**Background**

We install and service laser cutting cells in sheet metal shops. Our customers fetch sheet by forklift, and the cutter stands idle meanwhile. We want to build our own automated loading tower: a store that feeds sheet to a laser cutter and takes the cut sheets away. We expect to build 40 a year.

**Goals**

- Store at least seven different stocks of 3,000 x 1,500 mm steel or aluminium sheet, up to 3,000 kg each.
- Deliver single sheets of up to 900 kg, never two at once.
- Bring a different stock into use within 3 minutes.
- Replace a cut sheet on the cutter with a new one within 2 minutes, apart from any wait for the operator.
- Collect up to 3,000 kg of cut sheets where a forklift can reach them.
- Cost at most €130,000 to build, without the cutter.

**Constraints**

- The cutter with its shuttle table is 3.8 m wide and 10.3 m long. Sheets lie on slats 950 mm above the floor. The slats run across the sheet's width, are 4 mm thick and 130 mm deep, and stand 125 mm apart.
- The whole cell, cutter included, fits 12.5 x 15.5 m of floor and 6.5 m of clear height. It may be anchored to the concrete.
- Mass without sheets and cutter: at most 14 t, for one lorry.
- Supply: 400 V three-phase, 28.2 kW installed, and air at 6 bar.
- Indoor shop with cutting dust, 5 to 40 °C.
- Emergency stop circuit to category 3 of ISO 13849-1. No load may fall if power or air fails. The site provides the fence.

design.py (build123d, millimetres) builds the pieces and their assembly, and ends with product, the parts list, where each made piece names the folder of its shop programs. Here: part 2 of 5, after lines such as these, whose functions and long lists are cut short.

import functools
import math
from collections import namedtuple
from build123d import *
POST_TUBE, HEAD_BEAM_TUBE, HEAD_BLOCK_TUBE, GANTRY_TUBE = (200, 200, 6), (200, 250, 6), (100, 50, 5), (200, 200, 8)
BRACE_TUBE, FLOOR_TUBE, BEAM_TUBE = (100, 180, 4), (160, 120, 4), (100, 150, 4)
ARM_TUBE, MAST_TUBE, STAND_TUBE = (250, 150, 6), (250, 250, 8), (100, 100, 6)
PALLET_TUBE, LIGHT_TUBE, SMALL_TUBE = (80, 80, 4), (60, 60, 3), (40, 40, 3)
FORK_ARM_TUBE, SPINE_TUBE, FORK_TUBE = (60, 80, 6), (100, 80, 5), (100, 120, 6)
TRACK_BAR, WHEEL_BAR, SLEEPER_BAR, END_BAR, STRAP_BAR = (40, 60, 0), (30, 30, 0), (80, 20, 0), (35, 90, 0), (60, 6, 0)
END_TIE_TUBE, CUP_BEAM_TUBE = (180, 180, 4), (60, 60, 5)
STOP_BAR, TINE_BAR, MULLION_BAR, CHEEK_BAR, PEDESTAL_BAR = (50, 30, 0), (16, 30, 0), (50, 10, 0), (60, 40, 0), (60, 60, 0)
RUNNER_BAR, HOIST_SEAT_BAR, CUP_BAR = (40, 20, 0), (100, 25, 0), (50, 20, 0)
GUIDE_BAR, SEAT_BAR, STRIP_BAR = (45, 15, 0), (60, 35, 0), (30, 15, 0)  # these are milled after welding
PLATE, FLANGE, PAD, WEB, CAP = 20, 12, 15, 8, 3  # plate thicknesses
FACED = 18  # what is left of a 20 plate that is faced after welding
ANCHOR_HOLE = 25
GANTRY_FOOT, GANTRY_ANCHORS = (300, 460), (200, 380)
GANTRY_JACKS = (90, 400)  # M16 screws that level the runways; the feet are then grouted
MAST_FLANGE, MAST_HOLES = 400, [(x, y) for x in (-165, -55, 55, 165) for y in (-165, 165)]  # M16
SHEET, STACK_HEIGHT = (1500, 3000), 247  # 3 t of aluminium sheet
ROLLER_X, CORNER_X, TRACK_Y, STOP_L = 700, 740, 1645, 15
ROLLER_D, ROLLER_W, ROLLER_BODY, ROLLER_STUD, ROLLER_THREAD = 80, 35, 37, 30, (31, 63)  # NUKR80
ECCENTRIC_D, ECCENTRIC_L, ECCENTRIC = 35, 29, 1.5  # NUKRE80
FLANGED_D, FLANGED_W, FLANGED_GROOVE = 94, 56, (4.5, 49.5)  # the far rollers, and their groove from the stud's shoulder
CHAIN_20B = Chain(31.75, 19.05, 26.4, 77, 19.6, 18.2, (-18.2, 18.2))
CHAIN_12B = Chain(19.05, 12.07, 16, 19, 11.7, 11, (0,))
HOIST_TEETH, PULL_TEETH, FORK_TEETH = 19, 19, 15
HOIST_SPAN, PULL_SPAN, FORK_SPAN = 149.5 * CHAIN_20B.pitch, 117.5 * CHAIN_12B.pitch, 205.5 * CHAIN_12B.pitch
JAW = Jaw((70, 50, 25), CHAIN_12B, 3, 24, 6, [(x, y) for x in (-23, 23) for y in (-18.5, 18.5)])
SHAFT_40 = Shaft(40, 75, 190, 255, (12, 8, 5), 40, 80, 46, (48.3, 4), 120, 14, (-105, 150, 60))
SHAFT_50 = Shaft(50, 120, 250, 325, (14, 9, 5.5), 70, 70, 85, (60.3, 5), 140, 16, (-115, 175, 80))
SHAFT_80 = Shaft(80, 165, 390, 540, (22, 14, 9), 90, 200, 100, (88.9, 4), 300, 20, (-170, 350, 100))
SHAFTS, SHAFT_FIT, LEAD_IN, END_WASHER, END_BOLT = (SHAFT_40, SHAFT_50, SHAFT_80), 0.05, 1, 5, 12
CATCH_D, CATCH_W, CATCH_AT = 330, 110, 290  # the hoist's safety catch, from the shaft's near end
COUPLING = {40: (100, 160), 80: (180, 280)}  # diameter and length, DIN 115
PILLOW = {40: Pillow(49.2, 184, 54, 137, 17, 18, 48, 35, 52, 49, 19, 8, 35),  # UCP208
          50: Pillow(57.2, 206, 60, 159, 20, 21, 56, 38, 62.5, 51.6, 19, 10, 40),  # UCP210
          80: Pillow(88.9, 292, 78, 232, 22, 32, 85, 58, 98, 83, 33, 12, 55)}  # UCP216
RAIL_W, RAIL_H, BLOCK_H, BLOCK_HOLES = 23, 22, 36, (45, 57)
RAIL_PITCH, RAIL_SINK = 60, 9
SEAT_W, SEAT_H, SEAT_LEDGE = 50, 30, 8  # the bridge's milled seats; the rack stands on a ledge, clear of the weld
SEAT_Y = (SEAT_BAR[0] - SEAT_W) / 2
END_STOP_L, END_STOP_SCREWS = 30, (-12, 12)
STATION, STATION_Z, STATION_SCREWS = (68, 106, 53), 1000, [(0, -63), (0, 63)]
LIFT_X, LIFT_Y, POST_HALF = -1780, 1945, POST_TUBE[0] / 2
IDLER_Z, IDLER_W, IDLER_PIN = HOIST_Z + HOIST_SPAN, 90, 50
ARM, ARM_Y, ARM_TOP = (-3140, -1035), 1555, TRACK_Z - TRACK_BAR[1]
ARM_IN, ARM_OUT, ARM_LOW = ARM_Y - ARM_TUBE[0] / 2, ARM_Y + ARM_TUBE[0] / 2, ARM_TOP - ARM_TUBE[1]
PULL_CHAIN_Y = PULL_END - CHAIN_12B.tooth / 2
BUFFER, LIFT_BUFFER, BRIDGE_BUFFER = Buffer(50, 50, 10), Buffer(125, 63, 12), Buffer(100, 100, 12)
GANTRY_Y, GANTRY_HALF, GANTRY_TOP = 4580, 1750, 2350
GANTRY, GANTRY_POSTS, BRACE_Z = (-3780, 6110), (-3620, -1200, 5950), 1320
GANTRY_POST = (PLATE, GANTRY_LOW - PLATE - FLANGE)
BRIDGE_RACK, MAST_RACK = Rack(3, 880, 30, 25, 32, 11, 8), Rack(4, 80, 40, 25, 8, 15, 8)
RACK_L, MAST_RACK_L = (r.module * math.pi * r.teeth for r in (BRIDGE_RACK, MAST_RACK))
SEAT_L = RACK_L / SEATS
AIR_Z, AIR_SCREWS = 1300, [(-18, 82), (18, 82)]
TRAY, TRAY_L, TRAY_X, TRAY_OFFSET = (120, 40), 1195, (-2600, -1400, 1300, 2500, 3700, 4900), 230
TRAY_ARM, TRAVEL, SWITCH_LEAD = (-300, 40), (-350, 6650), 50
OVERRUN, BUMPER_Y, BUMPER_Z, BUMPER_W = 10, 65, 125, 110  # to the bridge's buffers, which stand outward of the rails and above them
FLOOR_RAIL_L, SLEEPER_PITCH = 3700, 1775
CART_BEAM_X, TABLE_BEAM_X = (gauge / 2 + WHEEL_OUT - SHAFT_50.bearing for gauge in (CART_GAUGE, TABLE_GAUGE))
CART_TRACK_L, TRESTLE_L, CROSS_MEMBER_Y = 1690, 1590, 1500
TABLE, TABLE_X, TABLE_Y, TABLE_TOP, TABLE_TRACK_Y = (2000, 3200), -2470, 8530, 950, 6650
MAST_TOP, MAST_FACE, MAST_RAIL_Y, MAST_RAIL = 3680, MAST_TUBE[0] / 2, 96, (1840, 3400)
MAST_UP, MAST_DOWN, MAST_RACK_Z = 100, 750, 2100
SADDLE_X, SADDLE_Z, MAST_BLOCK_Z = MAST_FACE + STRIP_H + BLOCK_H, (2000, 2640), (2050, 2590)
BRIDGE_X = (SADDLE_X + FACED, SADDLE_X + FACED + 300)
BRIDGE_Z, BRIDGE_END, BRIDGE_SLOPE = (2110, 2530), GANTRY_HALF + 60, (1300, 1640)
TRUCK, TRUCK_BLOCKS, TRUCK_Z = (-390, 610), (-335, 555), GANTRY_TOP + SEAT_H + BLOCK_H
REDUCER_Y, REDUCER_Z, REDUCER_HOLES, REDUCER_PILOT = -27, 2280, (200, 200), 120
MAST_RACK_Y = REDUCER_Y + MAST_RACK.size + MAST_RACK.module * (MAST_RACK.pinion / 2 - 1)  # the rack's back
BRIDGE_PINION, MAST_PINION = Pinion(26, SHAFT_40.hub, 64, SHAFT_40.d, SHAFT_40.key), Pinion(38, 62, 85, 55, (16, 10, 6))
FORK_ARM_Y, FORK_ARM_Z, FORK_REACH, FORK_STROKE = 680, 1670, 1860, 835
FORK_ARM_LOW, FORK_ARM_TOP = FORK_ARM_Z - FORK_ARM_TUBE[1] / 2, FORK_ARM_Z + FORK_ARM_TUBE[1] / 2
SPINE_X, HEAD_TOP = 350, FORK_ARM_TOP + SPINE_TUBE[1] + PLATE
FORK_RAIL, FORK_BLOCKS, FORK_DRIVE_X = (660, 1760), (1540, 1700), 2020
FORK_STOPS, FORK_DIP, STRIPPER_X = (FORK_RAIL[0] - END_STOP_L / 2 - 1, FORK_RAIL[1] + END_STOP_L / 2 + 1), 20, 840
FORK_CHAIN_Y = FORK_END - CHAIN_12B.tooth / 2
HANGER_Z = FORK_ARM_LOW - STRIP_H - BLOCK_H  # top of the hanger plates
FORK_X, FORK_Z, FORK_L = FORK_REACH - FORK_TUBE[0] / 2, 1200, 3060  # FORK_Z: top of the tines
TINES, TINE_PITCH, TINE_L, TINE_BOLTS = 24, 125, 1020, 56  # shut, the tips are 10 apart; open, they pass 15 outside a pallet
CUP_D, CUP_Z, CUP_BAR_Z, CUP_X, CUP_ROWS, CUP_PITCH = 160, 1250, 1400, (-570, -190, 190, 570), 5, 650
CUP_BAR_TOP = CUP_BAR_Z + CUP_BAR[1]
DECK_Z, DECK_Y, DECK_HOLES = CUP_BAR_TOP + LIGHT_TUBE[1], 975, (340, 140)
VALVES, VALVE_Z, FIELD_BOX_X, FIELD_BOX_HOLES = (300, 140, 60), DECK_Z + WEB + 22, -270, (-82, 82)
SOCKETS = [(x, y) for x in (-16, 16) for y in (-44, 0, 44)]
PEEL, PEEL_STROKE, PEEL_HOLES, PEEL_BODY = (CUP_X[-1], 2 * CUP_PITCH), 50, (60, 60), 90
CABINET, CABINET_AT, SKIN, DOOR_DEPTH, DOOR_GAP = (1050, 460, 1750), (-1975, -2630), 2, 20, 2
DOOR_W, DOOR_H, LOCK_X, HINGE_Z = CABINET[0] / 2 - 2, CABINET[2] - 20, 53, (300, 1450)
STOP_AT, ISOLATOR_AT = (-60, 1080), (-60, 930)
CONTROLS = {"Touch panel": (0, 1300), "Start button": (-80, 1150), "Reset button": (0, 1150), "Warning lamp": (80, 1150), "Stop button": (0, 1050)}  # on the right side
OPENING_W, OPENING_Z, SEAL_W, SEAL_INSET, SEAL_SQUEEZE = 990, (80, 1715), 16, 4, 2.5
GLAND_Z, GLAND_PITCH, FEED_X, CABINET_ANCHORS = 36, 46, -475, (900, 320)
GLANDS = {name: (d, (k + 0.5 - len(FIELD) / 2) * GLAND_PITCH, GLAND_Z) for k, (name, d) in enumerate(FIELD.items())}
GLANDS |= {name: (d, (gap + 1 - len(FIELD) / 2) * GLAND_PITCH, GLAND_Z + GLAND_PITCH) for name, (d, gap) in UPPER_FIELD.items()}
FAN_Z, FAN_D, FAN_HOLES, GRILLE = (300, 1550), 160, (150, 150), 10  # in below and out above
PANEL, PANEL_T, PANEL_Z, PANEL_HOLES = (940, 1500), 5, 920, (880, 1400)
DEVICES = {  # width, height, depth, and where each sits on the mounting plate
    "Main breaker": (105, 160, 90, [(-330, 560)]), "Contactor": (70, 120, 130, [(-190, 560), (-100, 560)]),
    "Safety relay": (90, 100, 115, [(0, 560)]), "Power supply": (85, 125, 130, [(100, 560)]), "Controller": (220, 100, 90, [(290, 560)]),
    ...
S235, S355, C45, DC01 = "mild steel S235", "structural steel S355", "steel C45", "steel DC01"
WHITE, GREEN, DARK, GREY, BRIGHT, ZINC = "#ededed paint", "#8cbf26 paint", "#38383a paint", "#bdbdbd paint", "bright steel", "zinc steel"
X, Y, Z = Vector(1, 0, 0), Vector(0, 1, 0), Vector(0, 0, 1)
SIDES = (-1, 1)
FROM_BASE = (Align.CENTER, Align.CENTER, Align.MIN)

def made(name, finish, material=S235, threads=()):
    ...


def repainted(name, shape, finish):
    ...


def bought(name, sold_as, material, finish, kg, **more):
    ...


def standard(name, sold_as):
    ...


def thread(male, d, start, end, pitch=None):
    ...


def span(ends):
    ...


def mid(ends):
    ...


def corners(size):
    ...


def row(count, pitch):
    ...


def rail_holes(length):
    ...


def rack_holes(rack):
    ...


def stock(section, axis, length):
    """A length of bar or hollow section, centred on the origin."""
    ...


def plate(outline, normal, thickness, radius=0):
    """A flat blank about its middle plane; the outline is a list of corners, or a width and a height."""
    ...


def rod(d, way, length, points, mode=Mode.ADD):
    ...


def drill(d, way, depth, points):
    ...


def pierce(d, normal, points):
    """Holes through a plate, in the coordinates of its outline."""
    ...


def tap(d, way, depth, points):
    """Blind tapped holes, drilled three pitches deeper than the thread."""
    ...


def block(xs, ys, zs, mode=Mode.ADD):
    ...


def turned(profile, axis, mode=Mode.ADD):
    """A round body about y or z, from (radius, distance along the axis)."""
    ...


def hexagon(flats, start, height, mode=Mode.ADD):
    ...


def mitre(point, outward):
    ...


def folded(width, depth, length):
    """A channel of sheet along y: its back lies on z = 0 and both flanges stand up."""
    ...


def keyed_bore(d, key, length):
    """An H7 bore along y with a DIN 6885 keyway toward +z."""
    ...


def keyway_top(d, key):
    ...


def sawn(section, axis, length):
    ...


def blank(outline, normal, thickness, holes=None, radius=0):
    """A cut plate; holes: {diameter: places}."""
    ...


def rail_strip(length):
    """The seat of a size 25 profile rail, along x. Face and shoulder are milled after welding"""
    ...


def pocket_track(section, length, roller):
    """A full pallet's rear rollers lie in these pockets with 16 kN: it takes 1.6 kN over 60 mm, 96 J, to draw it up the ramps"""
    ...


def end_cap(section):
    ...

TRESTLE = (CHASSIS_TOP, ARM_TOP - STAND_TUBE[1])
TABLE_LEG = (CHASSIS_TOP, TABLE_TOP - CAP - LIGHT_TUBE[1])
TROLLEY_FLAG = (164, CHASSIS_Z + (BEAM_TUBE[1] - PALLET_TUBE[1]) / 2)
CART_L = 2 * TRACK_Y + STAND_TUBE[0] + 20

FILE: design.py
@made("Floor rail", GREY, S355)
def make_floor_rail():
    return sawn(WHEEL_BAR, Y, FLOOR_RAIL_L - 100)


@made("Cart beam", WHITE)
def make_cart_beam():
    return sawn(BEAM_TUBE, Y, CART_L)


@made("Cart cross member", WHITE)
def make_cart_cross_member():
    return sawn(PALLET_TUBE, X, 2 * CART_BEAM_X - BEAM_TUBE[0])


@made("Trolley flag", GREY)
def make_trolley_flag():
    return sawn(TRACK_BAR, Z, span(TROLLEY_FLAG))  # it passes over the position switches


@made("Trestle post", WHITE)
def make_trestle_post():
    return sawn(PALLET_TUBE, Z, span(TRESTLE))


@made("Trestle beam", WHITE)
def make_trestle_beam():
    return sawn(STAND_TUBE, X, TRESTLE_L)


@made("Cart track", WHITE, S355)
def make_cart_track():
    return pocket_track(TRACK_BAR, CART_TRACK_L, ROLLER_X)


@made("Table beam", DARK)
def make_table_beam():
    return sawn(BEAM_TUBE, Y, TABLE[1])


@made("Table cross member", DARK)
def make_table_cross_member():
    return sawn(PALLET_TUBE, X, 2 * TABLE_BEAM_X - BEAM_TUBE[0])


@made("Table leg", DARK)
def make_table_leg():
    return sawn(SMALL_TUBE, Z, span(TABLE_LEG))


@made("Table bearer", DARK)
def make_table_bearer():
    return sawn(LIGHT_TUBE, X, TABLE[0] - 2 * LIGHT_TUBE[0])


@made("Table edge", GREY)
def make_table_edge():
    return sawn(LIGHT_TUBE, Y, TABLE[1])


@made("Table edge cap", GREY)
def make_table_edge_cap():
    return end_cap(LIGHT_TUBE)


repainted("Table beam cap", "Beam cap", DARK)


@made("Table deck", GREY)
def make_table_deck():
    return blank((TABLE[0] - 16, TABLE[1]), Z, CAP, radius=10)


# ================================================================ gantry
BRACE = (GANTRY_POSTS[0] + POST_HALF, GANTRY_POSTS[1] - POST_HALF)
END_TIE_HALF = GANTRY_HALF - POST_HALF - PLATE - FLANGE


@made("Gantry foot", WHITE)
def make_gantry_foot():
    return blank(GANTRY_FOOT, Z, PLATE, {ANCHOR_HOLE: corners(GANTRY_ANCHORS), 16: corners(GANTRY_JACKS)}, 15)


@made("Gantry post", WHITE)
def make_gantry_post():
    return sawn(POST_TUBE, Z, span(GANTRY_POST))


@made("Foot gusset", WHITE)
def make_foot_gusset():
    return blank([(12, 0), (115, 0), (115, 20), (20, 170), (0, 170), (0, 12)], X, FLANGE)


@made("Air pad", WHITE)
def make_air_pad():
    return blank([(-35, -40), (35, -40), (35, 105), (-35, 105)], X, WEB, {5: AIR_SCREWS}, 4)


@made("Station pad", WHITE)
def make_station_pad():
    return blank((80, 150), Z, WEB, {5: STATION_SCREWS}, 4)


@made("Gantry brace", WHITE)
def make_gantry_brace():
    return sawn(BRACE_TUBE, X, span(BRACE))


@made("Gantry beam", WHITE, S355)
def make_gantry_beam():
    return sawn(GANTRY_TUBE, X, span(GANTRY) / 2)  # two lengths are butt-welded to one beam


@made("Gantry cap", WHITE)
def make_gantry_cap():
    return end_cap(GANTRY_TUBE)


@made("Gantry tie", WHITE)
def make_gantry_tie():
    return sawn(END_TIE_TUBE, Y, 2 * END_TIE_HALF)


@made("Rail seat", WHITE)
def make_rail_seat():
    """It carries a size 25 profile rail against a shoulder, and the rack on a ledge; both are milled after welding"""
    w, h, _ = SEAT_BAR
    side = SEAT_Y - SEAT_W / 2
    with BuildPart() as seat:
        stock(SEAT_BAR, X, SEAT_L)
        block((-SEAT_L, SEAT_L), (-w, SEAT_Y + RAIL_W / 2), (SEAT_H - h / 2, h), Mode.SUBTRACT)
        block((-SEAT_L, SEAT_L), (-w, side), (SEAT_LEDGE - h / 2, h), Mode.SUBTRACT)
        tap(6, -Z, 10, [(x, SEAT_Y, SEAT_H - h / 2) for x in rail_holes(SEAT_L)])
        tap(8, Y, 12, [(x - SEAT_L / 2, side, SEAT_LEDGE + BRIDGE_RACK.hole_z - h / 2) for x in rack_holes(BRIDGE_RACK) if 0 < x < SEAT_L])
    return seat.part


@made("Bumper bracket", WHITE, S355)
def make_bumper_bracket():
    """It stands beside the rail's seat and reaches over it"""
    w = BUMPER_W / 2
    outline = [(-33, -BUMPER_Z), (19, -BUMPER_Z), (w, -w), (w, w), (-w, w), (-w, -w), (-33, -80)]
    return blank(outline, X, PLATE, {BRIDGE_BUFFER.stud: [(0, 0)]}, 2)


@made("Bumper gusset", WHITE, S355)
def make_bumper_gusset():
    return blank([(10, 0), (200, 0), (200, 15), (15, 170), (0, 170), (0, 10)], Y, FLANGE)


@made("Tray arm", WHITE)
def make_tray_arm():
    return sawn(SMALL_TUBE, Y, span(TRAY_ARM))


@made("Tray arm cap", WHITE)
def make_tray_arm_cap():
    return end_cap(SMALL_TUBE)


@made("Cable tray", WHITE, DC01)
def make_cable_tray():
    with BuildPart() as tray:
        folded(*TRAY, TRAY_L)
        pierce(11, Z, [(0, y) for y in row(6, 420)])  # for cable ties
    return tray.part


# ================================================================ bridge and mast
TRUCK_BEAM = (TRUCK[0] + 110, BRIDGE_X[0])
BRIDGE_FLAG, BRIDGE_FLAG_Y, BRIDGE_FLAG_Z = (60, 90), 1580, GANTRY_TOP + 39
MAST = (HEAD_TOP + FLANGE, MAST_TOP - CAP)
SADDLE_W, SADDLE_BANDS = 360, [(z - REDUCER_Z - 55, z - REDUCER_Z + 55) for z in MAST_BLOCK_Z]


@made("Bridge web", DARK)
def make_bridge_web():
    half = [(BRIDGE_SLOPE[0], BRIDGE_Z[0]), (BRIDGE_SLOPE[1], TRUCK_Z + FACED), (BRIDGE_END, TRUCK_Z + FACED), (BRIDGE_END, BRIDGE_Z[1])]
    with BuildPart() as web:
        plate([(y, z - REDUCER_Z) for y, z in half + [(-y, z) for y, z in half[::-1]]], X, WEB)
        with BuildSketch(Plane.YZ):
            with Locations((REDUCER_Y, 0)):
                RectangleRounded(260, 260, 20)  # the mast's reducer goes in here
        extrude(amount=WEB, both=True, mode=Mode.SUBTRACT)
    return web.part


@made("Bridge top", GREY)
def make_bridge_top():
    return blank((span(BRIDGE_X) - WEB, 2 * BRIDGE_END), Z, WEB, radius=2)


@made("Bridge bottom", DARK)
def make_bridge_bottom():
    return blank((span(BRIDGE_X) - WEB, 2 * BRIDGE_SLOPE[0]), Z, WEB, radius=2)


@made("Bridge rib", DARK)
def make_bridge_rib():
    return blank((span(BRIDGE_X) - 2 * WEB, span(BRIDGE_Z)), Y, WEB, {150: [(0, 0)]}, 10)


@made("Bridge end", DARK)
def make_bridge_end():
    return blank((span(BRIDGE_X) - 2 * WEB, BRIDGE_Z[1] - TRUCK_Z - FACED), Y, WEB, radius=2)


@made("Bridge flag", DARK)
def make_bridge_flag():
    return blank(BRIDGE_FLAG, Z, WEB, radius=2)  # it passes over the position switches


@made("Truck plate", DARK, S355)
def make_truck_plate():
    holes = [(at + x - mid(TRUCK), y) for at in TRUCK_BLOCKS for x, y in corners(BLOCK_HOLES)]
    return blank((span(TRUCK), 2 * (BRIDGE_END - GANTRY_HALF)), Z, FACED, {9: holes}, 6)


@made("Striker", GREY, S355)
def make_striker():
    """It meets the bridge's buffer."""
    w, top = BUMPER_W / 2, GANTRY_TOP + BUMPER_Z + BUMPER_W / 2 - TRUCK_Z - FACED
    return blank([(-w - 40, 0), (w, 0), (w, top), (-w, top), (-w - 40, 15)], X, PAD, radius=2)


@made("Striker gusset", DARK, S355)
def make_striker_gusset():
    return blank([(8, 0), (90, 0), (90, 12), (12, 90), (0, 90), (0, 8)], Y, FLANGE)


@made("Truck beam", DARK)
def make_truck_beam():
    with BuildPart() as beam:
        stock(SPINE_TUBE, X, span(TRUCK_BEAM))
        mitre(X * (SPINE_TUBE[1] / 2 - span(TRUCK_BEAM) / 2), Z - X)
    return beam.part


@made("Truck cap", DARK)
def make_truck_cap():
    return blank((SPINE_TUBE[0] - 4, round(SPINE_TUBE[1] * math.sqrt(2)) - 4), Z, CAP, radius=10)


@made("Saddle", DARK, S355)
def make_saddle():
    """It carries the mast's four guide blocks in front and its reducer behind"""
    blocks = [(s * MAST_RAIL_Y + y, at + z - REDUCER_Z) for s in SIDES for at in MAST_BLOCK_Z for z, y in corners(BLOCK_HOLES)]
    low, high = (z - REDUCER_Z for z in SADDLE_Z)
    holes = {9: blocks, 16: [(REDUCER_Y + y, z) for y, z in corners(REDUCER_HOLES)], REDUCER_PILOT + 0.4: [(REDUCER_Y, 0)]}
    with BuildPart() as saddle:
        add(blank([(-SADDLE_W / 2, low), (SADDLE_W / 2, low), (SADDLE_W / 2, high), (-SADDLE_W / 2, high)], X, PLATE, holes, 20))
        for band in SADDLE_BANDS:  # faced after welding
            block((-PLATE, PLATE / 2 - FACED), (-SADDLE_W, SADDLE_W), band, Mode.SUBTRACT)
    return saddle.part


@made("Mast", GREEN, S355)
def make_mast():
    with BuildPart() as mast:
        stock(MAST_TUBE, Z, span(MAST))
        drill(MAST_RACK.bolt, -X, 12, [(MAST_FACE, MAST_RACK_Y - MAST_RACK.hole_z, MAST_RACK_Z + MAST_RACK_L / 2 + z - mid(MAST)) for z in rack_holes(MAST_RACK)])
    return mast.part


@made("Mast cap", GREEN)
def make_mast_cap():
    return end_cap(MAST_TUBE)


@made("Mast flange", GREEN, S355)
def make_mast_flange():
    return blank((MAST_FLANGE, MAST_FLANGE), Z, FLANGE, {17.5: MAST_HOLES}, 20)


@made("Mast strip", GREEN)
def make_mast_strip():
    return rail_strip(span(MAST_RAIL))


@made("Mast stop", GREEN, S355)
def make_mast_stop():
    """It lands on the saddle before the mast can leave its guides"""
    return blank([(0, 0), (70, 0), (70, 30), (15, 120), (0, 120)], Y, PLATE)


@made("End stop", GREEN)
def make_end_stop():
    """It takes the thrust of the mast's rack, and ends the forks' way outward."""
    return sawn(STOP_BAR, X, END_STOP_L)


# ================================================================ head and forks
CUP_HANGER, DROP_POST = (DECK_Z, FORK_ARM_TOP), (FORK_Z + FORK_TUBE[1], HANGER_Z - FACED)
FENCE_X, FENCE_POST = FORK_REACH - FORK_TUBE[0] - 25, (FORK_Z + 80, HANGER_Z - 110)
NOZZLE_Y = SHEET[1] / 2 + 30


@made("Head arm", GREEN, S355)
def make_head_arm():
    with BuildPart() as arm:
        stock(FORK_ARM_TUBE, X, 2 * FORK_REACH)
        drill(6, Z, 10, [(s * FORK_STOPS[0], y, -FORK_ARM_TUBE[1] / 2) for s in SIDES for y in END_STOP_SCREWS])
    return arm.part


@made("Fork strip", GREEN)
def make_fork_strip():
    return rail_strip(span(FORK_RAIL))


@made("Fork stop", GREEN)
def make_fork_stop():
    with BuildPart() as stop:  # it comes off to change the guide blocks
        stock(STOP_BAR, X, END_STOP_L)
        pierce(6.6, Z, [(0, y) for y in END_STOP_SCREWS])
    return stop.part


@made("Arm end plate", GREEN)
def make_arm_end_plate():
    return blank((70, 120), X, FORK_DRIVE_X - SHAFT_40.seat[1] - FORK_REACH, radius=4)


@made("Head spine", GREEN)
def make_head_spine():
    return sawn(SPINE_TUBE, Y, 2 * FORK_ARM_Y + FORK_ARM_TUBE[0])


@made("Spine cap", GREEN)
def make_spine_cap():
    return end_cap(SPINE_TUBE)


@made("Head arm cap", GREEN)
def make_head_arm_cap():
    return end_cap(FORK_ARM_TUBE)


@made("Head cross tube", GREEN)
def make_head_cross_tube():
    return sawn(SPINE_TUBE, X, 2 * SPINE_X - SPINE_TUBE[0])


@made("Head plate", GREEN)
def make_head_plate():
    return blank((MAST_FLANGE, MAST_FLANGE), Z, PLATE, {16: MAST_HOLES, 160: [(0, 0)]}, 20)


@made("Cup hanger", GREEN)
def make_cup_hanger():
    return sawn(LIGHT_TUBE, Z, span(CUP_HANGER))


@made("Cup beam", GREEN, S355)
def make_cup_beam():
    return sawn(CUP_BEAM_TUBE, Y, (CUP_ROWS - 1) * CUP_PITCH + 200)


@made("Cup beam cap", GREEN)
def make_cup_beam_cap():
    return end_cap(CUP_BEAM_TUBE)


@made("Cup stringer", GREEN)
def make_cup_stringer():
    return sawn(SMALL_TUBE, Y, (CUP_ROWS - 1) * CUP_PITCH + CUP_BAR[0])


@made("Cup bar", GREEN, S355)
def make_cup_bar():
    with BuildPart() as bar:
        stock(CUP_BAR, X, 2 * CUP_X[-1] + 100)
        pierce(21, Z, [(x, 0) for x in (0, *CUP_X)])
    return bar.part


@made("Stripper", GREEN, S355)
def make_stripper():
    """It reaches down between two tines, and holds the cut sheet back while the forks open."""
    root, low, width = CUP_X[-1] - 50 - STRIPPER_X, FORK_Z - 20 - CUP_BAR_TOP, 30
    return blank([(root, 0), (root, -width), (0, -width), (0, low), (width, low), (width, 0)], Y, FLANGE, radius=6)


@made("Head deck", GREEN)
def make_head_deck():
    return blank((2 * SPINE_X + 30, 200), Z, WEB, {8: corners(DECK_HOLES), 5: [(FIELD_BOX_X, y) for y in FIELD_BOX_HOLES]}, 8)


@made("Peel plate", GREEN)
def make_peel_plate():
    reach = NOZZLE_Y - PEEL[1]
    outline = [(-50, -50), (50, -50), (50, 50), (20, reach + 20), (-20, reach + 20), (-50, 50)]
    return blank(outline, Z, FLANGE, {8: corners(PEEL_HOLES), 22: [(0, 0)], 10: [(0, reach)]}, 6)


@made("Fork beam", GREEN, S355)
def make_fork_beam():
    with BuildPart() as beam:
        stock(FORK_TUBE, Y, FORK_L)
        drill(6, Z, 10, [(s * TINE_BOLTS / 2, y, -FORK_TUBE[1] / 2) for s in SIDES for y in row(TINES, TINE_PITCH)])
    return beam.part


@made("Fork cap", GREEN)
def make_fork_cap():
    return end_cap(FORK_TUBE)


@made("Drop post", GREEN, S355)
def make_drop_post():
    return sawn(SPINE_TUBE, Z, span(DROP_POST))


@made("Hanger plate", GREEN, S355)
def make_hanger_plate():
    low, high = FORK_BLOCKS[0] - 50 - FORK_X, FORK_REACH - FORK_X
    holes = [(at + x - FORK_X, y) for at in FORK_BLOCKS for x, y in corners(BLOCK_HOLES)]
    return blank([(low, -55), (high, -55), (high, 55), (low, 55)], Z, FACED, {9: holes}, 4)


@made("Hanger gusset", GREEN)
def make_hanger_gusset():
    return blank([(-10, 0), (-260, 0), (-260, -12), (0, -80), (0, -10)], Y, FLANGE)


@made("Fork lug", GREEN, S355)
def make_fork_lug():
    return blank([(-40, 0), (40, 0), (40, 192), (-40, 192)], Y, WEB, radius=2)


@made("Jaw shelf", GREEN)
def make_jaw_shelf():
    half = JAW.size[1] / 2
    return blank([(-35, -half), (35, -half), (35, half + 5), (-35, half + 5)], Z, FLANGE, {6.6: JAW.holes}, 2)


@made("Tine", "#d4d4d4 paint", S355)
def make_tine():
    with BuildPart() as tine:
        stock(TINE_BAR, X, TINE_L)
        mitre(X * (TINE_BAR[1] / 2 * math.tan(math.radians(60)) - TINE_L / 2), (-X).rotate(Axis.Y, 60))
        pierce(6.6, Z, [(TINE_L / 2 - FORK_TUBE[0] / 2 + s * TINE_BOLTS / 2, 0) for s in SIDES])
    return tine.part


@made("Fence post", DARK)
def make_fence_post():
    with BuildPart() as post:
        stock(STOP_BAR, Z, span(FENCE_POST))
        tap(8, Z, 16, [Z * (-span(FENCE_POST) / 2)])
    return post.part


@made("Fence bar", DARK)
def make_fence_bar():
    """It keeps cut parts from sliding against the fork beam."""
    with BuildPart() as bar:
        stock(SMALL_TUBE, Y, FORK_L)
        for d, way in ((9, Z), (15, -Z)):  # the screw's head passes the lower wall and clamps the upper
            drill(d, way, SMALL_TUBE[1], [(0, s * FORK_ARM_Y, 0) for s in SIDES])
    return bar.part


repainted("Stringer cap", "Tray arm cap", GREEN)
repainted("Fence cap", "Tray arm cap", DARK)


# ================================================================ cabinet
SHELL_H = CABINET[2] - 2 * CAP


@made("Cabinet shell", WHITE, DC01)
def make_cabinet_shell():
    """Back and sides; y is its height."""
    with BuildPart() as shell:
        folded(*CABINET[:2], SHELL_H)
        pierce(32, Z, [(x, z - CABINET[2] / 2) for _, x, z in GLANDS.values()])
        drill(22.5, X, 2 * SKIN, [(-CABINET[0] / 2, z - CABINET[2] / 2, CABINET[1] / 2 - y) for y, z in (STOP_AT, ISOLATOR_AT)])
        drill(22.5, -X, 2 * SKIN, [(CABINET[0] / 2, z - CABINET[2] / 2, CABINET[1] / 2 - y) for y, z in CONTROLS.values()])
        for d, holes in ((FAN_D, [(0, 0)]), (5.5, corners(FAN_HOLES))):
            drill(d, -X, 2 * SKIN, [(CABINET[0] / 2, z + a - CABINET[2] / 2, CABINET[1] / 2 + b) for z in FAN_Z for a, b in holes])
    return shell.part


@made("Cabinet roof", WHITE)
def make_cabinet_roof():
    return blank(CABINET[:2], Z, CAP, radius=2)


@made("Cabinet floor", WHITE)
def make_cabinet_floor():
    return blank(CABINET[:2], Z, CAP, {13.5: corners(CABINET_ANCHORS), 40: [(FEED_X, ISOLATOR_AT[0])]}, 2)


@made("Cabinet frame", WHITE)
def make_cabinet_frame():
    """With the mullion it is the land that the doors' seals close on"""
    with BuildPart() as frame:
        plate((CABINET[0] - 2 * SKIN, SHELL_H), Y, CAP)
        block((-OPENING_W / 2, OPENING_W / 2), (-CAP, CAP), [z - CABINET[2] / 2 for z in OPENING_Z], Mode.SUBTRACT)
    return frame.part


@made("Cabinet mullion", WHITE)
def make_cabinet_mullion():
    return sawn(MULLION_BAR, Z, span(OPENING_Z))


@made("Lock keeper", WHITE)
def make_lock_keeper():
    return blank((80, 30), Y, CAP, radius=3)


@made("Cabinet door", WHITE, DC01)
def make_cabinet_door():
    with BuildPart() as door:
        folded(DOOR_W, DOOR_DEPTH, DOOR_H)
        pierce(22.5, Z, [(LOCK_X + DOOR_W / 2 - CABINET[0] / 2, 0)])
    return door.part


@made("Door rim", WHITE)
def make_door_rim():
    return blank((DOOR_W, DOOR_DEPTH), Z, CAP, radius=2 * SKIN)


@made("Panel lug", WHITE)
def make_panel_lug():
    return blank((50, 50), Y, FLANGE, {8: [(0, 0)]}, 4)


def device_screws(name):
    _, height, _, places = DEVICES[name]
    return [(x, z + s * (height / 2 + 10)) for x, z in places for s in SIDES]


@made("Mounting plate", ZINC)
def make_mounting_plate():
    return blank(PANEL, Y, PANEL_T, {9: corners(PANEL_HOLES), 5: [hole for name in DEVICES for hole in device_screws(name)]}, 8)


# ================================================================ bought: fasteners
# Every screw, bolt and nut is fitted with medium-strength threadlocker
FLATS, HEAD_H = {8: 13, 12: 18, 14: 21, 16: 24, 18: 24, 20: 30, 30: 46}, {8: 5.3, 12: 7.5, 14: 8.8, 16: 10, 20: 12.5}
SOCKET = {5: (8.5, 4), 6: (10, 5), 8: (13, 6)}  # head diameter, key


def hex_bolt(d, length):
    with BuildPart() as bolt:
        hexagon(FLATS[d], 0, HEAD_H[d])
        rod(d, -Z, length, [(0, 0, 0)])
    return bolt.part


def cap_screw(d, length):
    with BuildPart() as screw:
        Cylinder(SOCKET[d][0] / 2, d, align=FROM_BASE)
        hexagon(SOCKET[d][1], 0.45 * d, d, Mode.SUBTRACT)
        rod(d, -Z, length, [(0, 0, 0)])
    return screw.part


def set_screw(d, length):
    with BuildPart() as screw:
        rod(d, -Z, length, [(0, 0, 0)])
        hexagon(d / 2, 0, -0.39 * length, Mode.SUBTRACT)
    return screw.part


def hex_nut(d, height):
    with BuildPart() as nut:
        hexagon(FLATS[d], 0, height)
        drill(d, Z, height, [(0, 0, 0)])
    return nut.part


for kind, norm, shape, sizes in (
        ("Bolt", "ISO4017", hex_bolt, [(12, 25), (12, 60), (14, 35), (14, 60), (16, 30), (16, 40), (16, 65), (16, 80), (20, 55), (20, 80), (20, 100)]),
        ("Screw", "ISO4762", cap_screw, [(5, 8), (5, 25), (6, 20), (6, 25), (6, 40), (8, 12), (8, 16), (8, 20), (8, 25), (8, 30), (8, 40), (8, 100)]),
        ("Set screw", "ISO4026", set_screw, [(8, 8), (8, 12), (10, 10), (12, 12), (12, 20)])):
    for size in sizes:
        standard("%s M%dx%d" % (kind, *size), "%s M%dx%d" % (norm, *size))(functools.partial(shape, *size))
for size in ((8, 6.8), (16, 14.8), (20, 18)):
    standard(f"Nut M{size[0]}", f"ISO4032 M{size[0]}")(functools.partial(hex_nut, *size))


def sleeve_anchor(d, grip):
    """Only what stands above the concrete is drawn"""
    with BuildPart() as anchor:
        rod(1.5 * d, -Z, grip, [(0, 0, 0)])
        rod(round(2.4 * d), Z, 3, [(0, 0, 0)])
        hexagon(FLATS[d], 3, HEAD_H[d])
    return anchor.part


@bought("Floor anchor", "heavy-duty sleeve anchor M16, sleeve 24, with hexagon head and washer", "steel", ZINC, 0.15)
def make_floor_anchor():
    return sleeve_anchor(16, PLATE)


@bought("Cabinet anchor", "heavy-duty sleeve anchor M8, sleeve 12, with hexagon head and washer", "steel", ZINC, 0.018)
def make_cabinet_anchor():
    return sleeve_anchor(8, CAP)


def parallel_key(width, height, length):
    with BuildPart() as key:
        with BuildSketch():
            SlotOverall(length, width)
        extrude(amount=height)
        chamfer(key.faces().filter_by(Plane.XY).edges(), round(width / 30, 1))
    return key.part


def key_name(shaft, length):
    return "Key %dx%dx%d" % (*shaft.key[:2], length)


for line in SHAFTS:
    for key_length in (line.hub_key, line.motor_key):
        size = (*line.key[:2], key_length)
        bought(key_name(line, key_length), "parallel key DIN6885 A %d x %d x %d, steel C45" % size, C45, BRIGHT, math.prod(size) * 7.5e-6)(functools.partial(parallel_key, *size))


# ================================================================ bought: bearings and guides
def pillow_housing(d):
    """Housing and outer ring; the shaft lies along y through the origin."""
    p = PILLOW[d]
    with BuildPart() as housing:
        with BuildSketch(Plane.XY.offset(-p.h)):
            RectangleRounded(p.length, p.width, 0.3 * p.width)
            with GridLocations(p.bolts, 1, 2, 1):
                Circle(p.hole / 2, mode=Mode.SUBTRACT)
        extrude(amount=p.foot)
        with BuildSketch(Plane.XZ):
            Circle(p.hub)
            Polygon((-1.12 * p.hub, -p.h), (1.12 * p.hub, -p.h), (p.hub, 0), (-p.hub, 0), align=None)
        extrude(amount=p.body / 2, both=True)
        rod(7, Z.rotate(Axis.Y, 30), p.hub + 7, [(0, 0, 0)])  # grease nipple
        drill(p.rim + 0.1, Y, p.width, [Y * (-p.width / 2)])
        drill(p.rim + 8.1, Y, 10.1, [Y * -5.05])  # ball race
    return housing.part


def grub_y(d):
    return PILLOW[d].short - PILLOW[d].ring + PILLOW[d].grub / 2 + 2


def pillow_ring(d):
    p = PILLOW[d]
    with BuildPart() as ring:
        rod(p.rim, -Y, p.ring, [Y * p.short])
        rod(p.rim + 8, Y, 10, [Y * -5])  # the balls
        drill(d, -Y, p.ring, [Y * p.short])
        drill(p.grub, Z, p.rim, [Y * grub_y(d)])
    return ring.part


for bore, number, housing_kg, ring_kg in ((40, 208, 1.7, 0.3), (50, 210, 2.3, 0.45), (80, 216, 7.8, 1.3)):
    unit = f"pillow block UCP{number}, shaft {bore}, sealed ball bearing"
    bought(f"Pillow block {bore}", unit, "cast iron", GREY, housing_kg)(functools.partial(pillow_housing, bore))
    grub = thread(False, PILLOW[bore].grub, (0, grub_y(bore), PILLOW[bore].rim / 2), (0, grub_y(bore), bore / 2))
    bought(f"Pillow ring {bore}", unit, "bearing steel 100Cr6", BRIGHT, ring_kg, threads=[grub])(functools.partial(pillow_ring, bore))


def clamp_coupling(shaft):
    """Two shells that eight bolts draw on to the keyed ends; shells and bolts are drawn as one"""
    d, length = COUPLING[shaft.d]
    bolts, head = [(s * (d + shaft.d) / 4, y) for s in SIDES for y in row(4, length / 4.4)], d / 7
    with BuildPart() as muff:
        rod(d, Y, length, [Y * (-length / 2)])
        keyed_bore(shaft.d - SHAFT_FIT, shaft.key, length)
        block((-d, d), (-length, length), (-1, 1), Mode.SUBTRACT)
        for s in SIDES:
            drill(1.4 * head, Z * s, d, [(x, y, s * 0.14 * d) for x, y in bolts])
            rod(head, Z * s, 0.4 * head, [(x, y, s * 0.14 * d) for x, y in bolts])
        rod(0.55 * head, Z, 4, [(x, y, -2) for x, y in bolts])
    return muff.part


for line, coupling_kg in ((SHAFT_40, 6), (SHAFT_80, 29)):
    bought(f"Coupling {line.d}", f"split clamp coupling DIN 115 A, bore {line.d}, with keyway and bolts", "cast iron", GREY, coupling_kg)(functools.partial(clamp_coupling, line))

def roller_stud(eccentric, width):
    r, end, body = ROLLER_STUD / 2, -ROLLER_THREAD[1], width + ROLLER_BODY - ROLLER_W
    with BuildPart() as stud:
        turned([(0, end), (r, end), (r, 0), (23.5, 0), (23.5, 4), (19, 4), (19, body - 4), (23.5, body - 4), (23.5, body), (0, body)], Z)
        hexagon(14, body, -10, Mode.SUBTRACT)
        if eccentric:
            rod(ECCENTRIC_D - SHAFT_FIT, -Z, ECCENTRIC_L, [(-eccentric, 0, 0)])
    return stud.part


def roller_ring(width):
    a, r, rim, (start, end) = (ROLLER_BODY - ROLLER_W) / 2, ROLLER_D / 2, FLANGED_D / 2, FLANGED_GROOVE
    b = a + width
    tread = [(rim, a), (rim, start - 1.5), (r, start), (r, end), (rim, end + 4), (rim, b)] if width == FLANGED_W else [(r, a), (r, b)]
    with BuildPart() as roller:
        turned([(23.8, a), *tread, (23.8, b), (23.8, b - 3.05), (19.04, b - 3.05), (19.04, a + 3.05), (23.8, a + 3.05)], Z)
    return roller.part


for stud_name, ring_name, kind, throw, ring_w, stud_kg, ring_kg in (
        ("Roller stud", "Roller", "NUKR80", 0, ROLLER_W, 0.7, 0.95), ("Guide stud", "Guide roller", "NUKRE80 with eccentric", ECCENTRIC, ROLLER_W, 0.7, 0.95),
        ("Flanged stud", "Flanged roller", "with two flanges for a 40 track", 0, FLANGED_W, 0.9, 1.7)):
    unit, tip = f"stud track roller {kind}, 80 x {ring_w}, M30 x 1.5, sealed roller bearing", thread(True, ROLLER_STUD, *[(0, 0, -z) for z in ROLLER_THREAD], 1.5)
    bought(stud_name, unit, "bearing steel 100Cr6", "blackened steel", stud_kg, threads=[tip])(functools.partial(roller_stud, throw, ring_w))
    bought(ring_name, unit, "bearing steel 100Cr6", "blackened steel", ring_kg)(functools.partial(roller_ring, ring_w))


@bought("Roller nut", "hexagon nut M30 x 1.5, 46 across flats, 24 high", "steel", ZINC, 0.22, threads=[thread(False, ROLLER_STUD, (0, 0, 0), (0, 0, 24), 1.5)])
def make_roller_nut():
    return hex_nut(ROLLER_STUD, 24)


PROFILE_RAIL = "profile rail and carriage 25, flanged, cut to length, 26.5 kN"


def rail_section(length, play, mode):
    w, n, h = RAIL_W / 2 + play, 8.3 + play, RAIL_H + play
    half = [(w, -play), (w, 10), (n, 13), (n, 15), (w, 17.5), (w, h)]
    with BuildSketch(Plane.YZ) as face:
        Polygon(*half, *[(-y, z) for y, z in half[::-1]], align=None)
    extrude(face.sketch, length / 2, both=True, mode=mode)


def profile_rail(length):
    with BuildPart() as rail:
        rail_section(length, 0, Mode.ADD)
        with Locations(*[(x, 0, RAIL_H) for x in rail_holes(length)]):
            CounterBoreHole(3.5, 5.5, RAIL_SINK, RAIL_H)
    return rail.part


RAILS = {"Bridge rail": SEAT_L, "Mast rail": span(MAST_RAIL), "Fork rail": span(FORK_RAIL), "Dog rail": span(ARM)}
for rail_name, rail_length in RAILS.items():
    bought(rail_name, PROFILE_RAIL, "bearing steel", "ground steel", rail_length * 0.0032)(functools.partial(profile_rail, rail_length))


@bought("Guide block", PROFILE_RAIL, "bearing steel", "ground steel", 0.59, threads=[thread(False, 8, (x, y, BLOCK_H), (x, y, BLOCK_H - 14)) for x, y in corners(BLOCK_HOLES)])
def make_guide_block():
    with BuildPart() as carriage:
        block((-29, 29), (-23.5, 23.5), (5.5, BLOCK_H))
        block((-29, 29), (-35, 35), (BLOCK_H - 14, BLOCK_H))
        block((-42, 42), (-22.5, 22.5), (5.5, BLOCK_H - 1.5))  # end caps with wipers
        rail_section(84, 0.05, Mode.SUBTRACT)
        drill(8, -Z, 14, [(x, y, BLOCK_H) for x, y in corners(BLOCK_HOLES)])
    return carriage.part


def gear_rack(rack):
    """Along x, its back on z = 0, half a tooth gap at each end; the screws go in from -y."""
    m, pitch, slope = rack.module, rack.module * math.pi, math.tan(math.radians(20))
    half, root = pitch * rack.teeth / 2, rack.size - 2.25 * m
    foot, tip = pitch / 4 + 1.25 * m * slope, pitch / 4 - m * slope
    teeth = [point for x in row(rack.teeth, pitch)[::-1] for point in ((x + foot, root), (x + tip, rack.size), (x - tip, rack.size), (x - foot, root))]
    holes = [(x, -rack.size / 2, rack.hole_z) for x in rack_holes(rack)]
    with BuildPart() as bar:
        plate([(-half, 0), (half, 0), (half, root), *teeth, (-half, root)], Y, rack.size)
        drill(rack.bolt + 1, Y, rack.size, holes)
        drill(SOCKET[rack.bolt][0] + 2, Y, rack.bolt + 1, holes)
    return bar.part


@bought("Travel rack", "gear rack module 3, 30 x 30, hardened, matched set of four lengths", C45, "ground steel", 52)
def make_travel_rack():
    return gear_rack(BRIDGE_RACK)  # the butted lengths are drawn as one


@bought("Mast rack", "gear rack module 4, 40 x 40 x 1000, hardened", C45, "ground steel", 11)
def make_mast_rack():
    return gear_rack(MAST_RACK)


# ================================================================ bought: chains and sprockets
def chain_loop(chain, teeth, distance):
    """A straight-plate roller chain round a sprocket on the y axis and another at x = distance."""
    r = chain.pitch / 2 / math.sin(math.pi / teeth)
    run = distance / chain.pitch
    pins = [Vector(k * chain.pitch, 0, r) for k in range(math.ceil(run))]
    pins += [X * distance + (Z * r).rotate(Axis.Y, (k + 0.5) * 360 / teeth) for k in range(teeth // 2)]
    pins += [X * distance - pin for pin in pins]
    faces = [-chain.width / 2, *[y + s * chain.inside / 2 for y in chain.rows for s in SIDES], chain.width / 2]
    with BuildPart() as loop:
        for k, (start, end) in enumerate(zip(faces, faces[1:])):
            if k % 2 == 0:  # each row of link plates is drawn as one band
                with BuildSketch(Plane.XZ.offset(start)):
                    with Locations((distance / 2, 0)):
                        SlotCenterToCenter(distance, 2 * r + chain.height)
                        SlotCenterToCenter(distance, 2 * r - chain.height, mode=Mode.SUBTRACT)
                extrude(amount=end - start)
        rod(chain.roller, Y, chain.width - 2, [pin + Y * (1 - chain.width / 2) for pin in pins])
        drill(0.53 * chain.roller, Y, chain.width, [pin - Y * (chain.width / 2) for pin in pins])  # the pins are left out
    return loop.part


def sprocket_teeth(chain, teeth, y):
    """The toothed rims about y; a gap points to +z."""
    r, seat = chain.pitch / 2 / math.sin(math.pi / teeth), 0.505 * chain.roller
    tip = r + 0.35 * chain.roller
    with BuildSketch(mode=Mode.PRIVATE) as gap:
        Circle(seat)
        Polygon((-0.42 * seat, -0.9 * seat), (1.2 * seat, -1.7 * seat), (1.2 * seat, 1.7 * seat), (-0.42 * seat, 0.9 * seat), align=None)
    for offset in chain.rows:
        with BuildSketch(Plane.XZ.offset(-y - offset)) as face:
            Circle(tip)
            with PolarLocations(r, teeth, 90):
                add(gap.sketch, mode=Mode.SUBTRACT)
        extrude(face.sketch, chain.tooth / 2, both=True)
        for s in SIDES:  # the teeth taper toward their tips
            flank = y + offset + s * chain.tooth / 2
            turned([(tip - 0.45 * chain.pitch, flank), (tip + 1, flank), (tip + 1, flank - s * 0.15 * chain.pitch)], Y, Mode.SUBTRACT)


def sprocket(chain, teeth, shaft, hub, screw):
    with BuildPart() as wheel:
        sprocket_teeth(chain, teeth, -chain.rows[-1] - chain.tooth / 2)
        rod(hub, -Y, shaft.hub, [(0, 0, 0)])
        keyed_bore(shaft.d, shaft.key, shaft.hub)
        drill(screw[0], Z, hub, [Y * screw[1]])
    return wheel.part


def idler(chain, teeth, hub, race):
    width = 2 * chain.rows[-1] + chain.tooth
    with BuildPart() as wheel:
        sprocket_teeth(chain, teeth, 0)
        rod(hub, Y, width + 6, [Y * (-width / 2 - 3)])
        drill(race + 0.1, Y, 2 * width, [Y * -width])
        drill(race + 10.1, Y, width - 1.9, [Y * (0.95 - width / 2)])
    return wheel.part


def idler_ring(chain, bore, race, ends):
    width = 2 * chain.rows[-1] + chain.tooth
    with BuildPart() as ring:
        rod(race, Y, span(ends), [Y * ends[0]])
        rod(race + 10, Y, width - 2, [Y * (1 - width / 2)])  # the balls or rollers
        drill(bore, Y, span(ends), [Y * ends[0]])
    return ring.part


HOIST_SCREW, SPROCKET_SCREW = (12, -76), (8, -28)  # set screw and its place in the hub
PULL_IDLER_RING, FORK_IDLER_RING = (ARM_IN - PULL_CHAIN_Y, 11), (FORK_ARM_Y + FORK_ARM_TUBE[0] / 2 + FLANGE - FORK_CHAIN_Y, 20)
HOIST_IDLER = "idler sprocket 20B-2, 19 teeth, bore 50, with sealed double-row cylindrical roller bearing SL04 5010, 151 kN static"  # it carries 40 kN
PULL_IDLER, FORK_IDLER = (f"idler sprocket 12B-1, {teeth} teeth, bore 16, with sealed ball bearing" for teeth in (PULL_TEETH, FORK_TEETH))


def hub_thread(screw, hub, shaft):
    return [thread(False, screw[0], (0, screw[1], hub / 2), (0, screw[1], keyway_top(shaft.d, shaft.key)))]


@bought("Hoist chain", "roller chain 20B-2, duplex, 318 pitches, 170 kN", "steel", ZINC, 73)
def make_hoist_chain():
    return chain_loop(CHAIN_20B, HOIST_TEETH, HOIST_SPAN)


@bought("Extractor chain", "roller chain 12B-1, simplex, 254 pitches, 29 kN", "steel", "blackened steel", 5.6)
def make_extractor_chain():
    return chain_loop(CHAIN_12B, PULL_TEETH, PULL_SPAN)


@bought("Fork chain", "roller chain 12B-1, simplex, 426 pitches, 29 kN", "steel", "blackened steel", 9.3)
def make_fork_chain():
    return chain_loop(CHAIN_12B, FORK_TEETH, FORK_SPAN)


@bought("Hoist sprocket", "sprocket 20B-2, 19 teeth, hardened, bore 80, keyway 22", C45, "steel", 10.5, threads=hub_thread(HOIST_SCREW, 130, SHAFT_80))
def make_hoist_sprocket():
    return sprocket(CHAIN_20B, HOIST_TEETH, SHAFT_80, 130, HOIST_SCREW)


@bought("Extractor sprocket", "sprocket 12B-1, 19 teeth, hub 70, bore 40, keyway 12", C45, "steel", 1.5, threads=hub_thread(SPROCKET_SCREW, 70, SHAFT_40))
def make_extractor_sprocket():
    return sprocket(CHAIN_12B, PULL_TEETH, SHAFT_40, 70, SPROCKET_SCREW)


@bought("Fork sprocket", "sprocket 12B-1, 15 teeth, hub 70, bore 40, keyway 12", C45, "steel", 1.1, threads=hub_thread(SPROCKET_SCREW, 70, SHAFT_40))
def make_fork_sprocket():
    return sprocket(CHAIN_12B, FORK_TEETH, SHAFT_40, 70, SPROCKET_SCREW)


@bought("Hoist idler", HOIST_IDLER, C45, "steel", 8.5)
def make_hoist_idler():
    return idler(CHAIN_20B, HOIST_TEETH, 140, 68)


@bought("Hoist idler ring", HOIST_IDLER, "bearing steel 100Cr6", BRIGHT, 1.6)
def make_hoist_idler_ring():
    return idler_ring(CHAIN_20B, IDLER_PIN, 68, (-IDLER_W / 2, IDLER_W / 2))


@bought("Extractor idler", PULL_IDLER, C45, "steel", 0.8)
def make_extractor_idler():
    return idler(CHAIN_12B, PULL_TEETH, 52, 28)


@bought("Extractor idler ring", PULL_IDLER, "bearing steel 100Cr6", BRIGHT, 0.2)
def make_extractor_idler_ring():
    return idler_ring(CHAIN_12B, 16.2, 28, PULL_IDLER_RING)


@bought("Fork idler", FORK_IDLER, C45, "steel", 0.5)
def make_fork_idler():
    return idler(CHAIN_12B, FORK_TEETH, 52, 28)


@bought("Fork idler ring", FORK_IDLER, "bearing steel 100Cr6", BRIGHT, 0.19)
def make_fork_idler_ring():
    return idler_ring(CHAIN_12B, 16.2, 28, FORK_IDLER_RING)


# ================================================================ bought: drives
Motor = namedtuple("Motor", "shaft box d length kg sold_as")
MOTORS = {
    "Hoist": Motor(SHAFT_80, 390, 310, 700, 290, "helical-bevel gearmotor 15 kW 400 V, 58:1, 25 rpm, 5300 N m, with brake, absolute encoder and torque arm with buffers, hollow shaft 80"),
    "Extractor": Motor(SHAFT_40, 170, 154, 380, 32, "helical-bevel gearmotor 1.5 kW 400 V, 22:1, 66 rpm, 200 N m, with brake, encoder and torque arm with buffers, hollow shaft 40"),
    "Axle": Motor(SHAFT_50, 200, 150, 330, 42, "helical-bevel gearmotor 0.75 kW 400 V, 60:1, 24 rpm, 250 N m, with brake, encoder and torque arm with buffers, hollow shaft 50"),
    "Travel": Motor(SHAFT_40, 140, 130, 330, 22, "servo gearmotor 2 kW 400 V 3000 rpm, bevel gearbox 15:1, 90 N m, with brake, absolute encoder and torque arm with buffers, hollow shaft 40"),
    "Fork": Motor(SHAFT_40, 170, 154, 410, 38, "helical-bevel gearmotor 2.2 kW 400 V, 17:1, 84 rpm, 230 N m, with brake and torque arm with buffers, hollow shaft 40")}


def motor_plug(motor):
    """Where the hybrid cable leaves the terminal box, toward +x."""
    return Vector(motor.box / 2 + 0.3 * motor.length + 75, -motor.d / 2 - 18, 0)


def torque_arm(shaft, face, reach):
    """From a case's face to the bolt at y = reach. Its lug lies between two rubber buffers, so that the case can follow the shaft."""
    low, r, t, side = -PILLOW[shaft.d].h, 0.625 * shaft.d, shaft.bolt, math.copysign(1, reach)
    block((0, shaft.arm + r), (face - side * 12, face), (low + t, r))
    block((shaft.arm - r, shaft.arm + r), (face - side * 12, reach + side * r), (low + t, low + 2 * t))
    rod(2 * r - 2, Z, 3 * t, [(shaft.arm, reach, low)])
    drill(t + 2, Z, 3 * t, [(shaft.arm, reach, low)])


def gearmotor(motor):
    """The hollow shaft lies along y, the motor along +x; the torque arm reaches to the pillow block's seat."""
    shaft, half = motor.shaft, motor.box / 2
    wide, reach, plug = shaft.journal - shaft.motor - 5, shaft.motor - shaft.bearing, motor_plug(motor)
    with BuildPart() as unit:
        plate((motor.box, motor.box), Y, 2 * wide, 0.2 * motor.box)  # gear case
        rod(0.75 * motor.d, X, 0.7 * motor.length, [X * (half - 1)])
        with BuildSketch(Plane.YZ.offset(half + 0.08 * motor.length)):  # finned stator
            Circle(0.45 * motor.d)
            with PolarLocations(0.46 * motor.d, 20):
                Rectangle(0.07 * motor.d, 0.03 * motor.d)
        extrude(amount=0.52 * motor.length)
        rod(motor.d, X, 0.3 * motor.length, [X * (half + 0.6 * motor.length)])  # brake and fan cowl
        rod(0.45 * motor.d, X, 0.1 * motor.length, [X * (half + 0.9 * motor.length)])  # encoder
        block((plug.X - 120, plug.X - 25), (plug.Y - 22, 0), (-42, 42))  # terminal box
        rod(30, -X, 26, [plug])  # keyed plug
        torque_arm(shaft, wide, reach)
        drill(1.5 * shaft.d + 0.1, Y, 2 * wide, [Y * -wide])
        drill(0.7 * motor.box + 2, Y, 40.2, [Y * -20.1])
    return unit.part


def hollow_shaft(motor):
    shaft = motor.shaft
    half = shaft.journal - shaft.motor
    with BuildPart() as sleeve:
        rod(1.5 * shaft.d, Y, 2 * half, [Y * -half])
        rod(0.7 * motor.box, Y, 40, [Y * -20])  # the last wheel
        keyed_bore(shaft.d, shaft.key, half)
    return sleeve.part


for drive, data in MOTORS.items():
    bought(f"{drive} gearmotor", data.sold_as, "cast iron", "#d0d0d0 paint", 0.88 * data.kg)(functools.partial(gearmotor, data))
    bought(f"{drive} hollow shaft", data.sold_as, C45, BRIGHT, 0.12 * data.kg)(functools.partial(hollow_shaft, data))

CATCH = "centrifugal safety catch with damper and torque arm, for 5000 N m, locks at 32 rpm, keyed hub 80 on its own bearings"


@bought("Safety catch", CATCH, "ductile iron", "#d0d0d0 paint", 42)
def make_safety_catch():
    """It stops the hoist shaft if the brake, the gearbox or its key lets go."""
    with BuildPart() as case:
        rod(CATCH_D, Y, CATCH_W, [Y * (-CATCH_W / 2)])
        chamfer(case.edges().filter_by(GeomType.CIRCLE), 8)
        torque_arm(SHAFT_80, -CATCH_W / 2, SHAFT_80.bearing - CATCH_AT)
        drill(1.5 * SHAFT_80.d + 0.1, Y, CATCH_W, [Y * (-CATCH_W / 2)])
        drill(0.7 * CATCH_D + 2, Y, 40.2, [Y * -20.1])
    return case.part


@bought("Catch wheel", CATCH, C45, BRIGHT, 15)
def make_catch_wheel():
    half = CATCH_W / 2 + 5
    with BuildPart() as wheel:
        rod(1.5 * SHAFT_80.d, Y, 2 * half, [Y * -half])
        rod(0.7 * CATCH_D, Y, 40, [Y * -20])
        keyed_bore(SHAFT_80.d, SHAFT_80.key, half)
    return wheel.part


MAST_SERVO = "servo motor 5.5 kW 400 V 3000 rpm, 180 flange, with brake, absolute encoder and planetary reducer 70:1, 1100 N m"
MAST_PINION_X, MAST_PLUG = MAST_FACE + 3 - BRIDGE_X[0], Vector(530, 108, 0)  # from the reducer's flange


@bought("Mast servo", MAST_SERVO, "steel", DARK, 72)
def make_mast_servo():
    with BuildPart() as unit:
        rod(REDUCER_PILOT, -X, 10, [(0, 0, 0)])
        block((0, FLANGE), (-120, 120), (-120, 120))
        rod(200, X, 200, [(0, 0, 0)])  # ring gear
        with BuildSketch(Plane.YZ.offset(200)):  # motor and brake
            RectangleRounded(180, 180, 30)
        extrude(amount=320)
        rod(110, X, 45, [X * 520])  # encoder
        block((460, 505), (85, 128), (-22, 22))
        rod(30, -X, 26, [MAST_PLUG])
        pierce(17.5, X, corners(REDUCER_HOLES))
        drill(90, -X, 10, [(0, 0, 0)])
        drill(70.1, X, 60, [(0, 0, 0)])
        drill(132, X, 40.2, [X * 59.9])
    return unit.part


@bought("Mast servo shaft", MAST_SERVO, "alloy steel 42CrMo4", BRIGHT, 7)
def make_mast_servo_shaft():
    bore, key = MAST_PINION.bore, MAST_PINION.key
    with BuildPart() as shaft:
        rod(bore - SHAFT_FIT, X, MAST_PINION.length, [X * MAST_PINION_X])
        rod(70, -X, 60 - MAST_PINION_X - MAST_PINION.length, [X * 60])
        rod(130, X, 40, [X * 60])  # planet carrier
        block((MAST_PINION_X + 2, MAST_PINION_X + MAST_PINION.length - 2), (-key[0] / 2, key[0] / 2), (0, keyway_top(bore, key) - 0.3))  # its key
    return shaft.part


# ================================================================ bought: vacuum, air, sensors and buffers
CUP_UNIT = "vacuum suction cup 160 mm, flat, nitrile, on a spring plunger M20 with G1/4 port, 1200 N"
PEEL_UNIT = "compact air cylinder 63 x 50, magnetic piston, 1680 N at 6 bar"
CUP_DROP, STEM_THREAD, STEM_TOP, PORT_Z = CUP_BAR_Z - CUP_Z, 45, 105, 92


@bought("Cup stem", CUP_UNIT, "steel", ZINC, 0.6, threads=[thread(True, 20, (0, 0, 0), (0, 0, STEM_THREAD))])
def make_cup_stem():
    low = 30 - CUP_DROP
    with BuildPart() as stem:
        turned([(4, low), (30, low), (30, low + 8), (13, low + 8), (13, -8), (17, -8), (17, 0), (10, 0), (10, STEM_THREAD), (8, STEM_THREAD), (8, STEM_TOP), (4, STEM_TOP)], Z)
        drill(7, X, 20, [(-10, 0, PORT_Z)])  # push-in ports; those without a hose have a plug
    return stem.part


def suction_cup():
    r = CUP_D / 2
    turned([(x, z - CUP_DROP) for x, z in ((4, 14), (r - 25, 14), (r - 2, 0), (r, 0), (r, 3), (r - 22, 24), (30, 30), (4, 30))], Z)


@bought("Cup", CUP_UNIT, "nitrile rubber", "black rubber", 0.25)
def make_cup():
    with BuildPart() as cup:
        suction_cup()
    return cup.part


@bought("Peel cup", "vacuum suction cup 160 mm, flat, nitrile, M10 stud and side port, 1200 N", "aluminium", "black rubber", 0.45,
        threads=[thread(True, 10, (0, 0, 55 - CUP_DROP), (0, 0, 69 - CUP_DROP))])
def make_peel_cup():
    with BuildPart() as cup:
        suction_cup()
        rod(40, Z, 25, [Z * (30 - CUP_DROP)])
        rod(10, Z, 14, [Z * (55 - CUP_DROP)])
        drill(8, Z, 17, [Z * (30 - CUP_DROP)])
        drill(6, -Y, 20, [Z * (42 - CUP_DROP)])
    return cup.part


@bought("Peel cylinder", PEEL_UNIT, "aluminium", "anodised aluminium", 1.1)
def make_peel_cylinder():
    with BuildPart() as barrel:
        with BuildSketch():
            RectangleRounded(78, 78, 8)
        extrude(amount=PEEL_BODY)
        drill(9, Z, PEEL_BODY, corners(PEEL_HOLES))
        drill(63, Z, PEEL_STROKE + 14, [Z * 14])
        drill(20.1, Z, 14, [(0, 0, 0)])
    return barrel.part


PEEL_ROD = CUP_Z + 55 - CUP_BAR_TOP - FLANGE  # its end, from the cylinder's face


@bought("Peel rod", PEEL_UNIT, "steel", "chrome", 0.5, threads=[thread(False, 10, (0, 0, PEEL_ROD), (0, 0, PEEL_ROD + 18))])
def make_peel_rod():
    with BuildPart() as piston:
        rod(20, Z, 14 - PEEL_ROD, [Z * PEEL_ROD])
        rod(62.9, Z, 14, [Z * 14])
        drill(10, Z, 18, [Z * PEEL_ROD])
    return piston.part


@bought("Air nozzle", "flat air nozzle on a stem, M10", "brass", "nickel", 0.2, threads=[thread(True, 10, (0, 0, 0), (0, 0, 25))])
def make_air_nozzle():
    low = CUP_Z - CUP_BAR_TOP - 10
    with BuildPart() as nozzle:
        rod(10, Z, 25, [(0, 0, 0)])
        rod(16, Z, -low, [Z * low])
        block((-20, 20), (-16, 8), (low, low + 14))
        drill(5, Z, 20 - low, [Z * (low + 5)])
        block((-16, 16), (-16, 0), (low + 6, low + 8), Mode.SUBTRACT)
    return nozzle.part


@bought("Sheet gauge", "double-sheet sensor 24 V on a sprung holder, M20, M12 plug", "steel", ZINC, 0.9, threads=[thread(True, 20, (0, 0, 0), (0, 0, STEM_THREAD))])
def make_sheet_gauge():
    with BuildPart() as gauge:
        turned([(0, 2 - CUP_DROP), (21, 2 - CUP_DROP), (21, -55), (17, -55), (17, 0), (10, 0), (10, STEM_THREAD), (6, STEM_THREAD), (6, STEM_TOP), (0, STEM_TOP)], Z)
    return gauge.part


def deck_foot():
    Box(DECK_HOLES[0] + 30, DECK_HOLES[1] + 30, CAP, align=FROM_BASE)
    pierce(9, Z, corners(DECK_HOLES))


@bought("Vacuum unit", "multi-stage vacuum ejector with filter, vacuum switch and valve island (7 zones, peel, air jet), 24 V 20 W", "aluminium", WHITE, 6)
def make_vacuum_unit():
    with BuildPart() as unit:
        deck_foot()
        Box(*VALVES, align=FROM_BASE)
        with Locations(*[(x, 25, 60) for x in row(9, 32)]):  # valves
            Box(28, 80, 35, align=FROM_BASE)
        rod(50, X, 260, [(-130, -45, 75)])  # ejector and silencer
    return unit.part


@bought("Vacuum tank", "vacuum reservoir 5 l with check valve", "steel", WHITE, 4.5)
def make_vacuum_tank():
    with BuildPart() as tank:
        rod(160, X, 300, [(-150, 0, 95)])
        fillet(tank.edges().filter_by(GeomType.CIRCLE), 40)
        deck_foot()
        with GridLocations(180, 1, 2, 1):
            Box(20, 100, 50, align=FROM_BASE)
    return tank.part


@bought("Air unit", "air service unit: shut-off valve, filter and regulator with gauge, G1/2, 6 bar", "aluminium", GREY, 1)
def make_air_unit():
    with BuildPart() as unit:  # its back lies on x = 0
        block((0, CAP), (-30, 30), (-35, 95))
        block((0, 75), (-40, 40), (-30, 30))
        rod(50, -Z, 130, [(42, 0, 0)])  # bowl
        rod(40, Z, 65, [(45, 0, 0)])  # knob
        rod(42, X, 90, [(0, 0, 0)])  # gauge
        pierce(5.5, X, AIR_SCREWS)
    return unit.part


@bought("Field box", "EtherCAT I/O and junction box, IP67, 24 V, M12 and M23 sockets", "PA6", "black plastic", 0.9)
def make_field_box():
    with BuildPart() as box:
        Box(70, 180, CAP, align=FROM_BASE)
        Box(70, 144, 60, align=FROM_BASE)
        pierce(5.5, Z, [(0, y) for y in FIELD_BOX_HOLES])
        rod(16, Z, 10, [(x, y, 60) for x, y in SOCKETS])
    return box.part


@bought("Proximity switch", "inductive proximity switch M18 x 1, range 12 mm, 24 V PNP, M12 plug", "brass", "nickel", 0.08, threads=[thread(True, 18, (0, 0, 0), (0, 0, 70))])
def make_proximity_switch():
    with BuildPart() as switch:  # its face lies on z = 0
        Cylinder(9, 70, align=FROM_BASE)
        Cylinder(6, 85, align=FROM_BASE)
    return switch.part


@bought("Switch nut", "lock nut M18 x 1, 24 across flats, 4 high", "brass", "nickel", 0.008, threads=[thread(False, 18, (0, 0, 0), (0, 0, 4))])
def make_switch_nut():
    return hex_nut(18, 4)


LASER = (55, 60, 36)
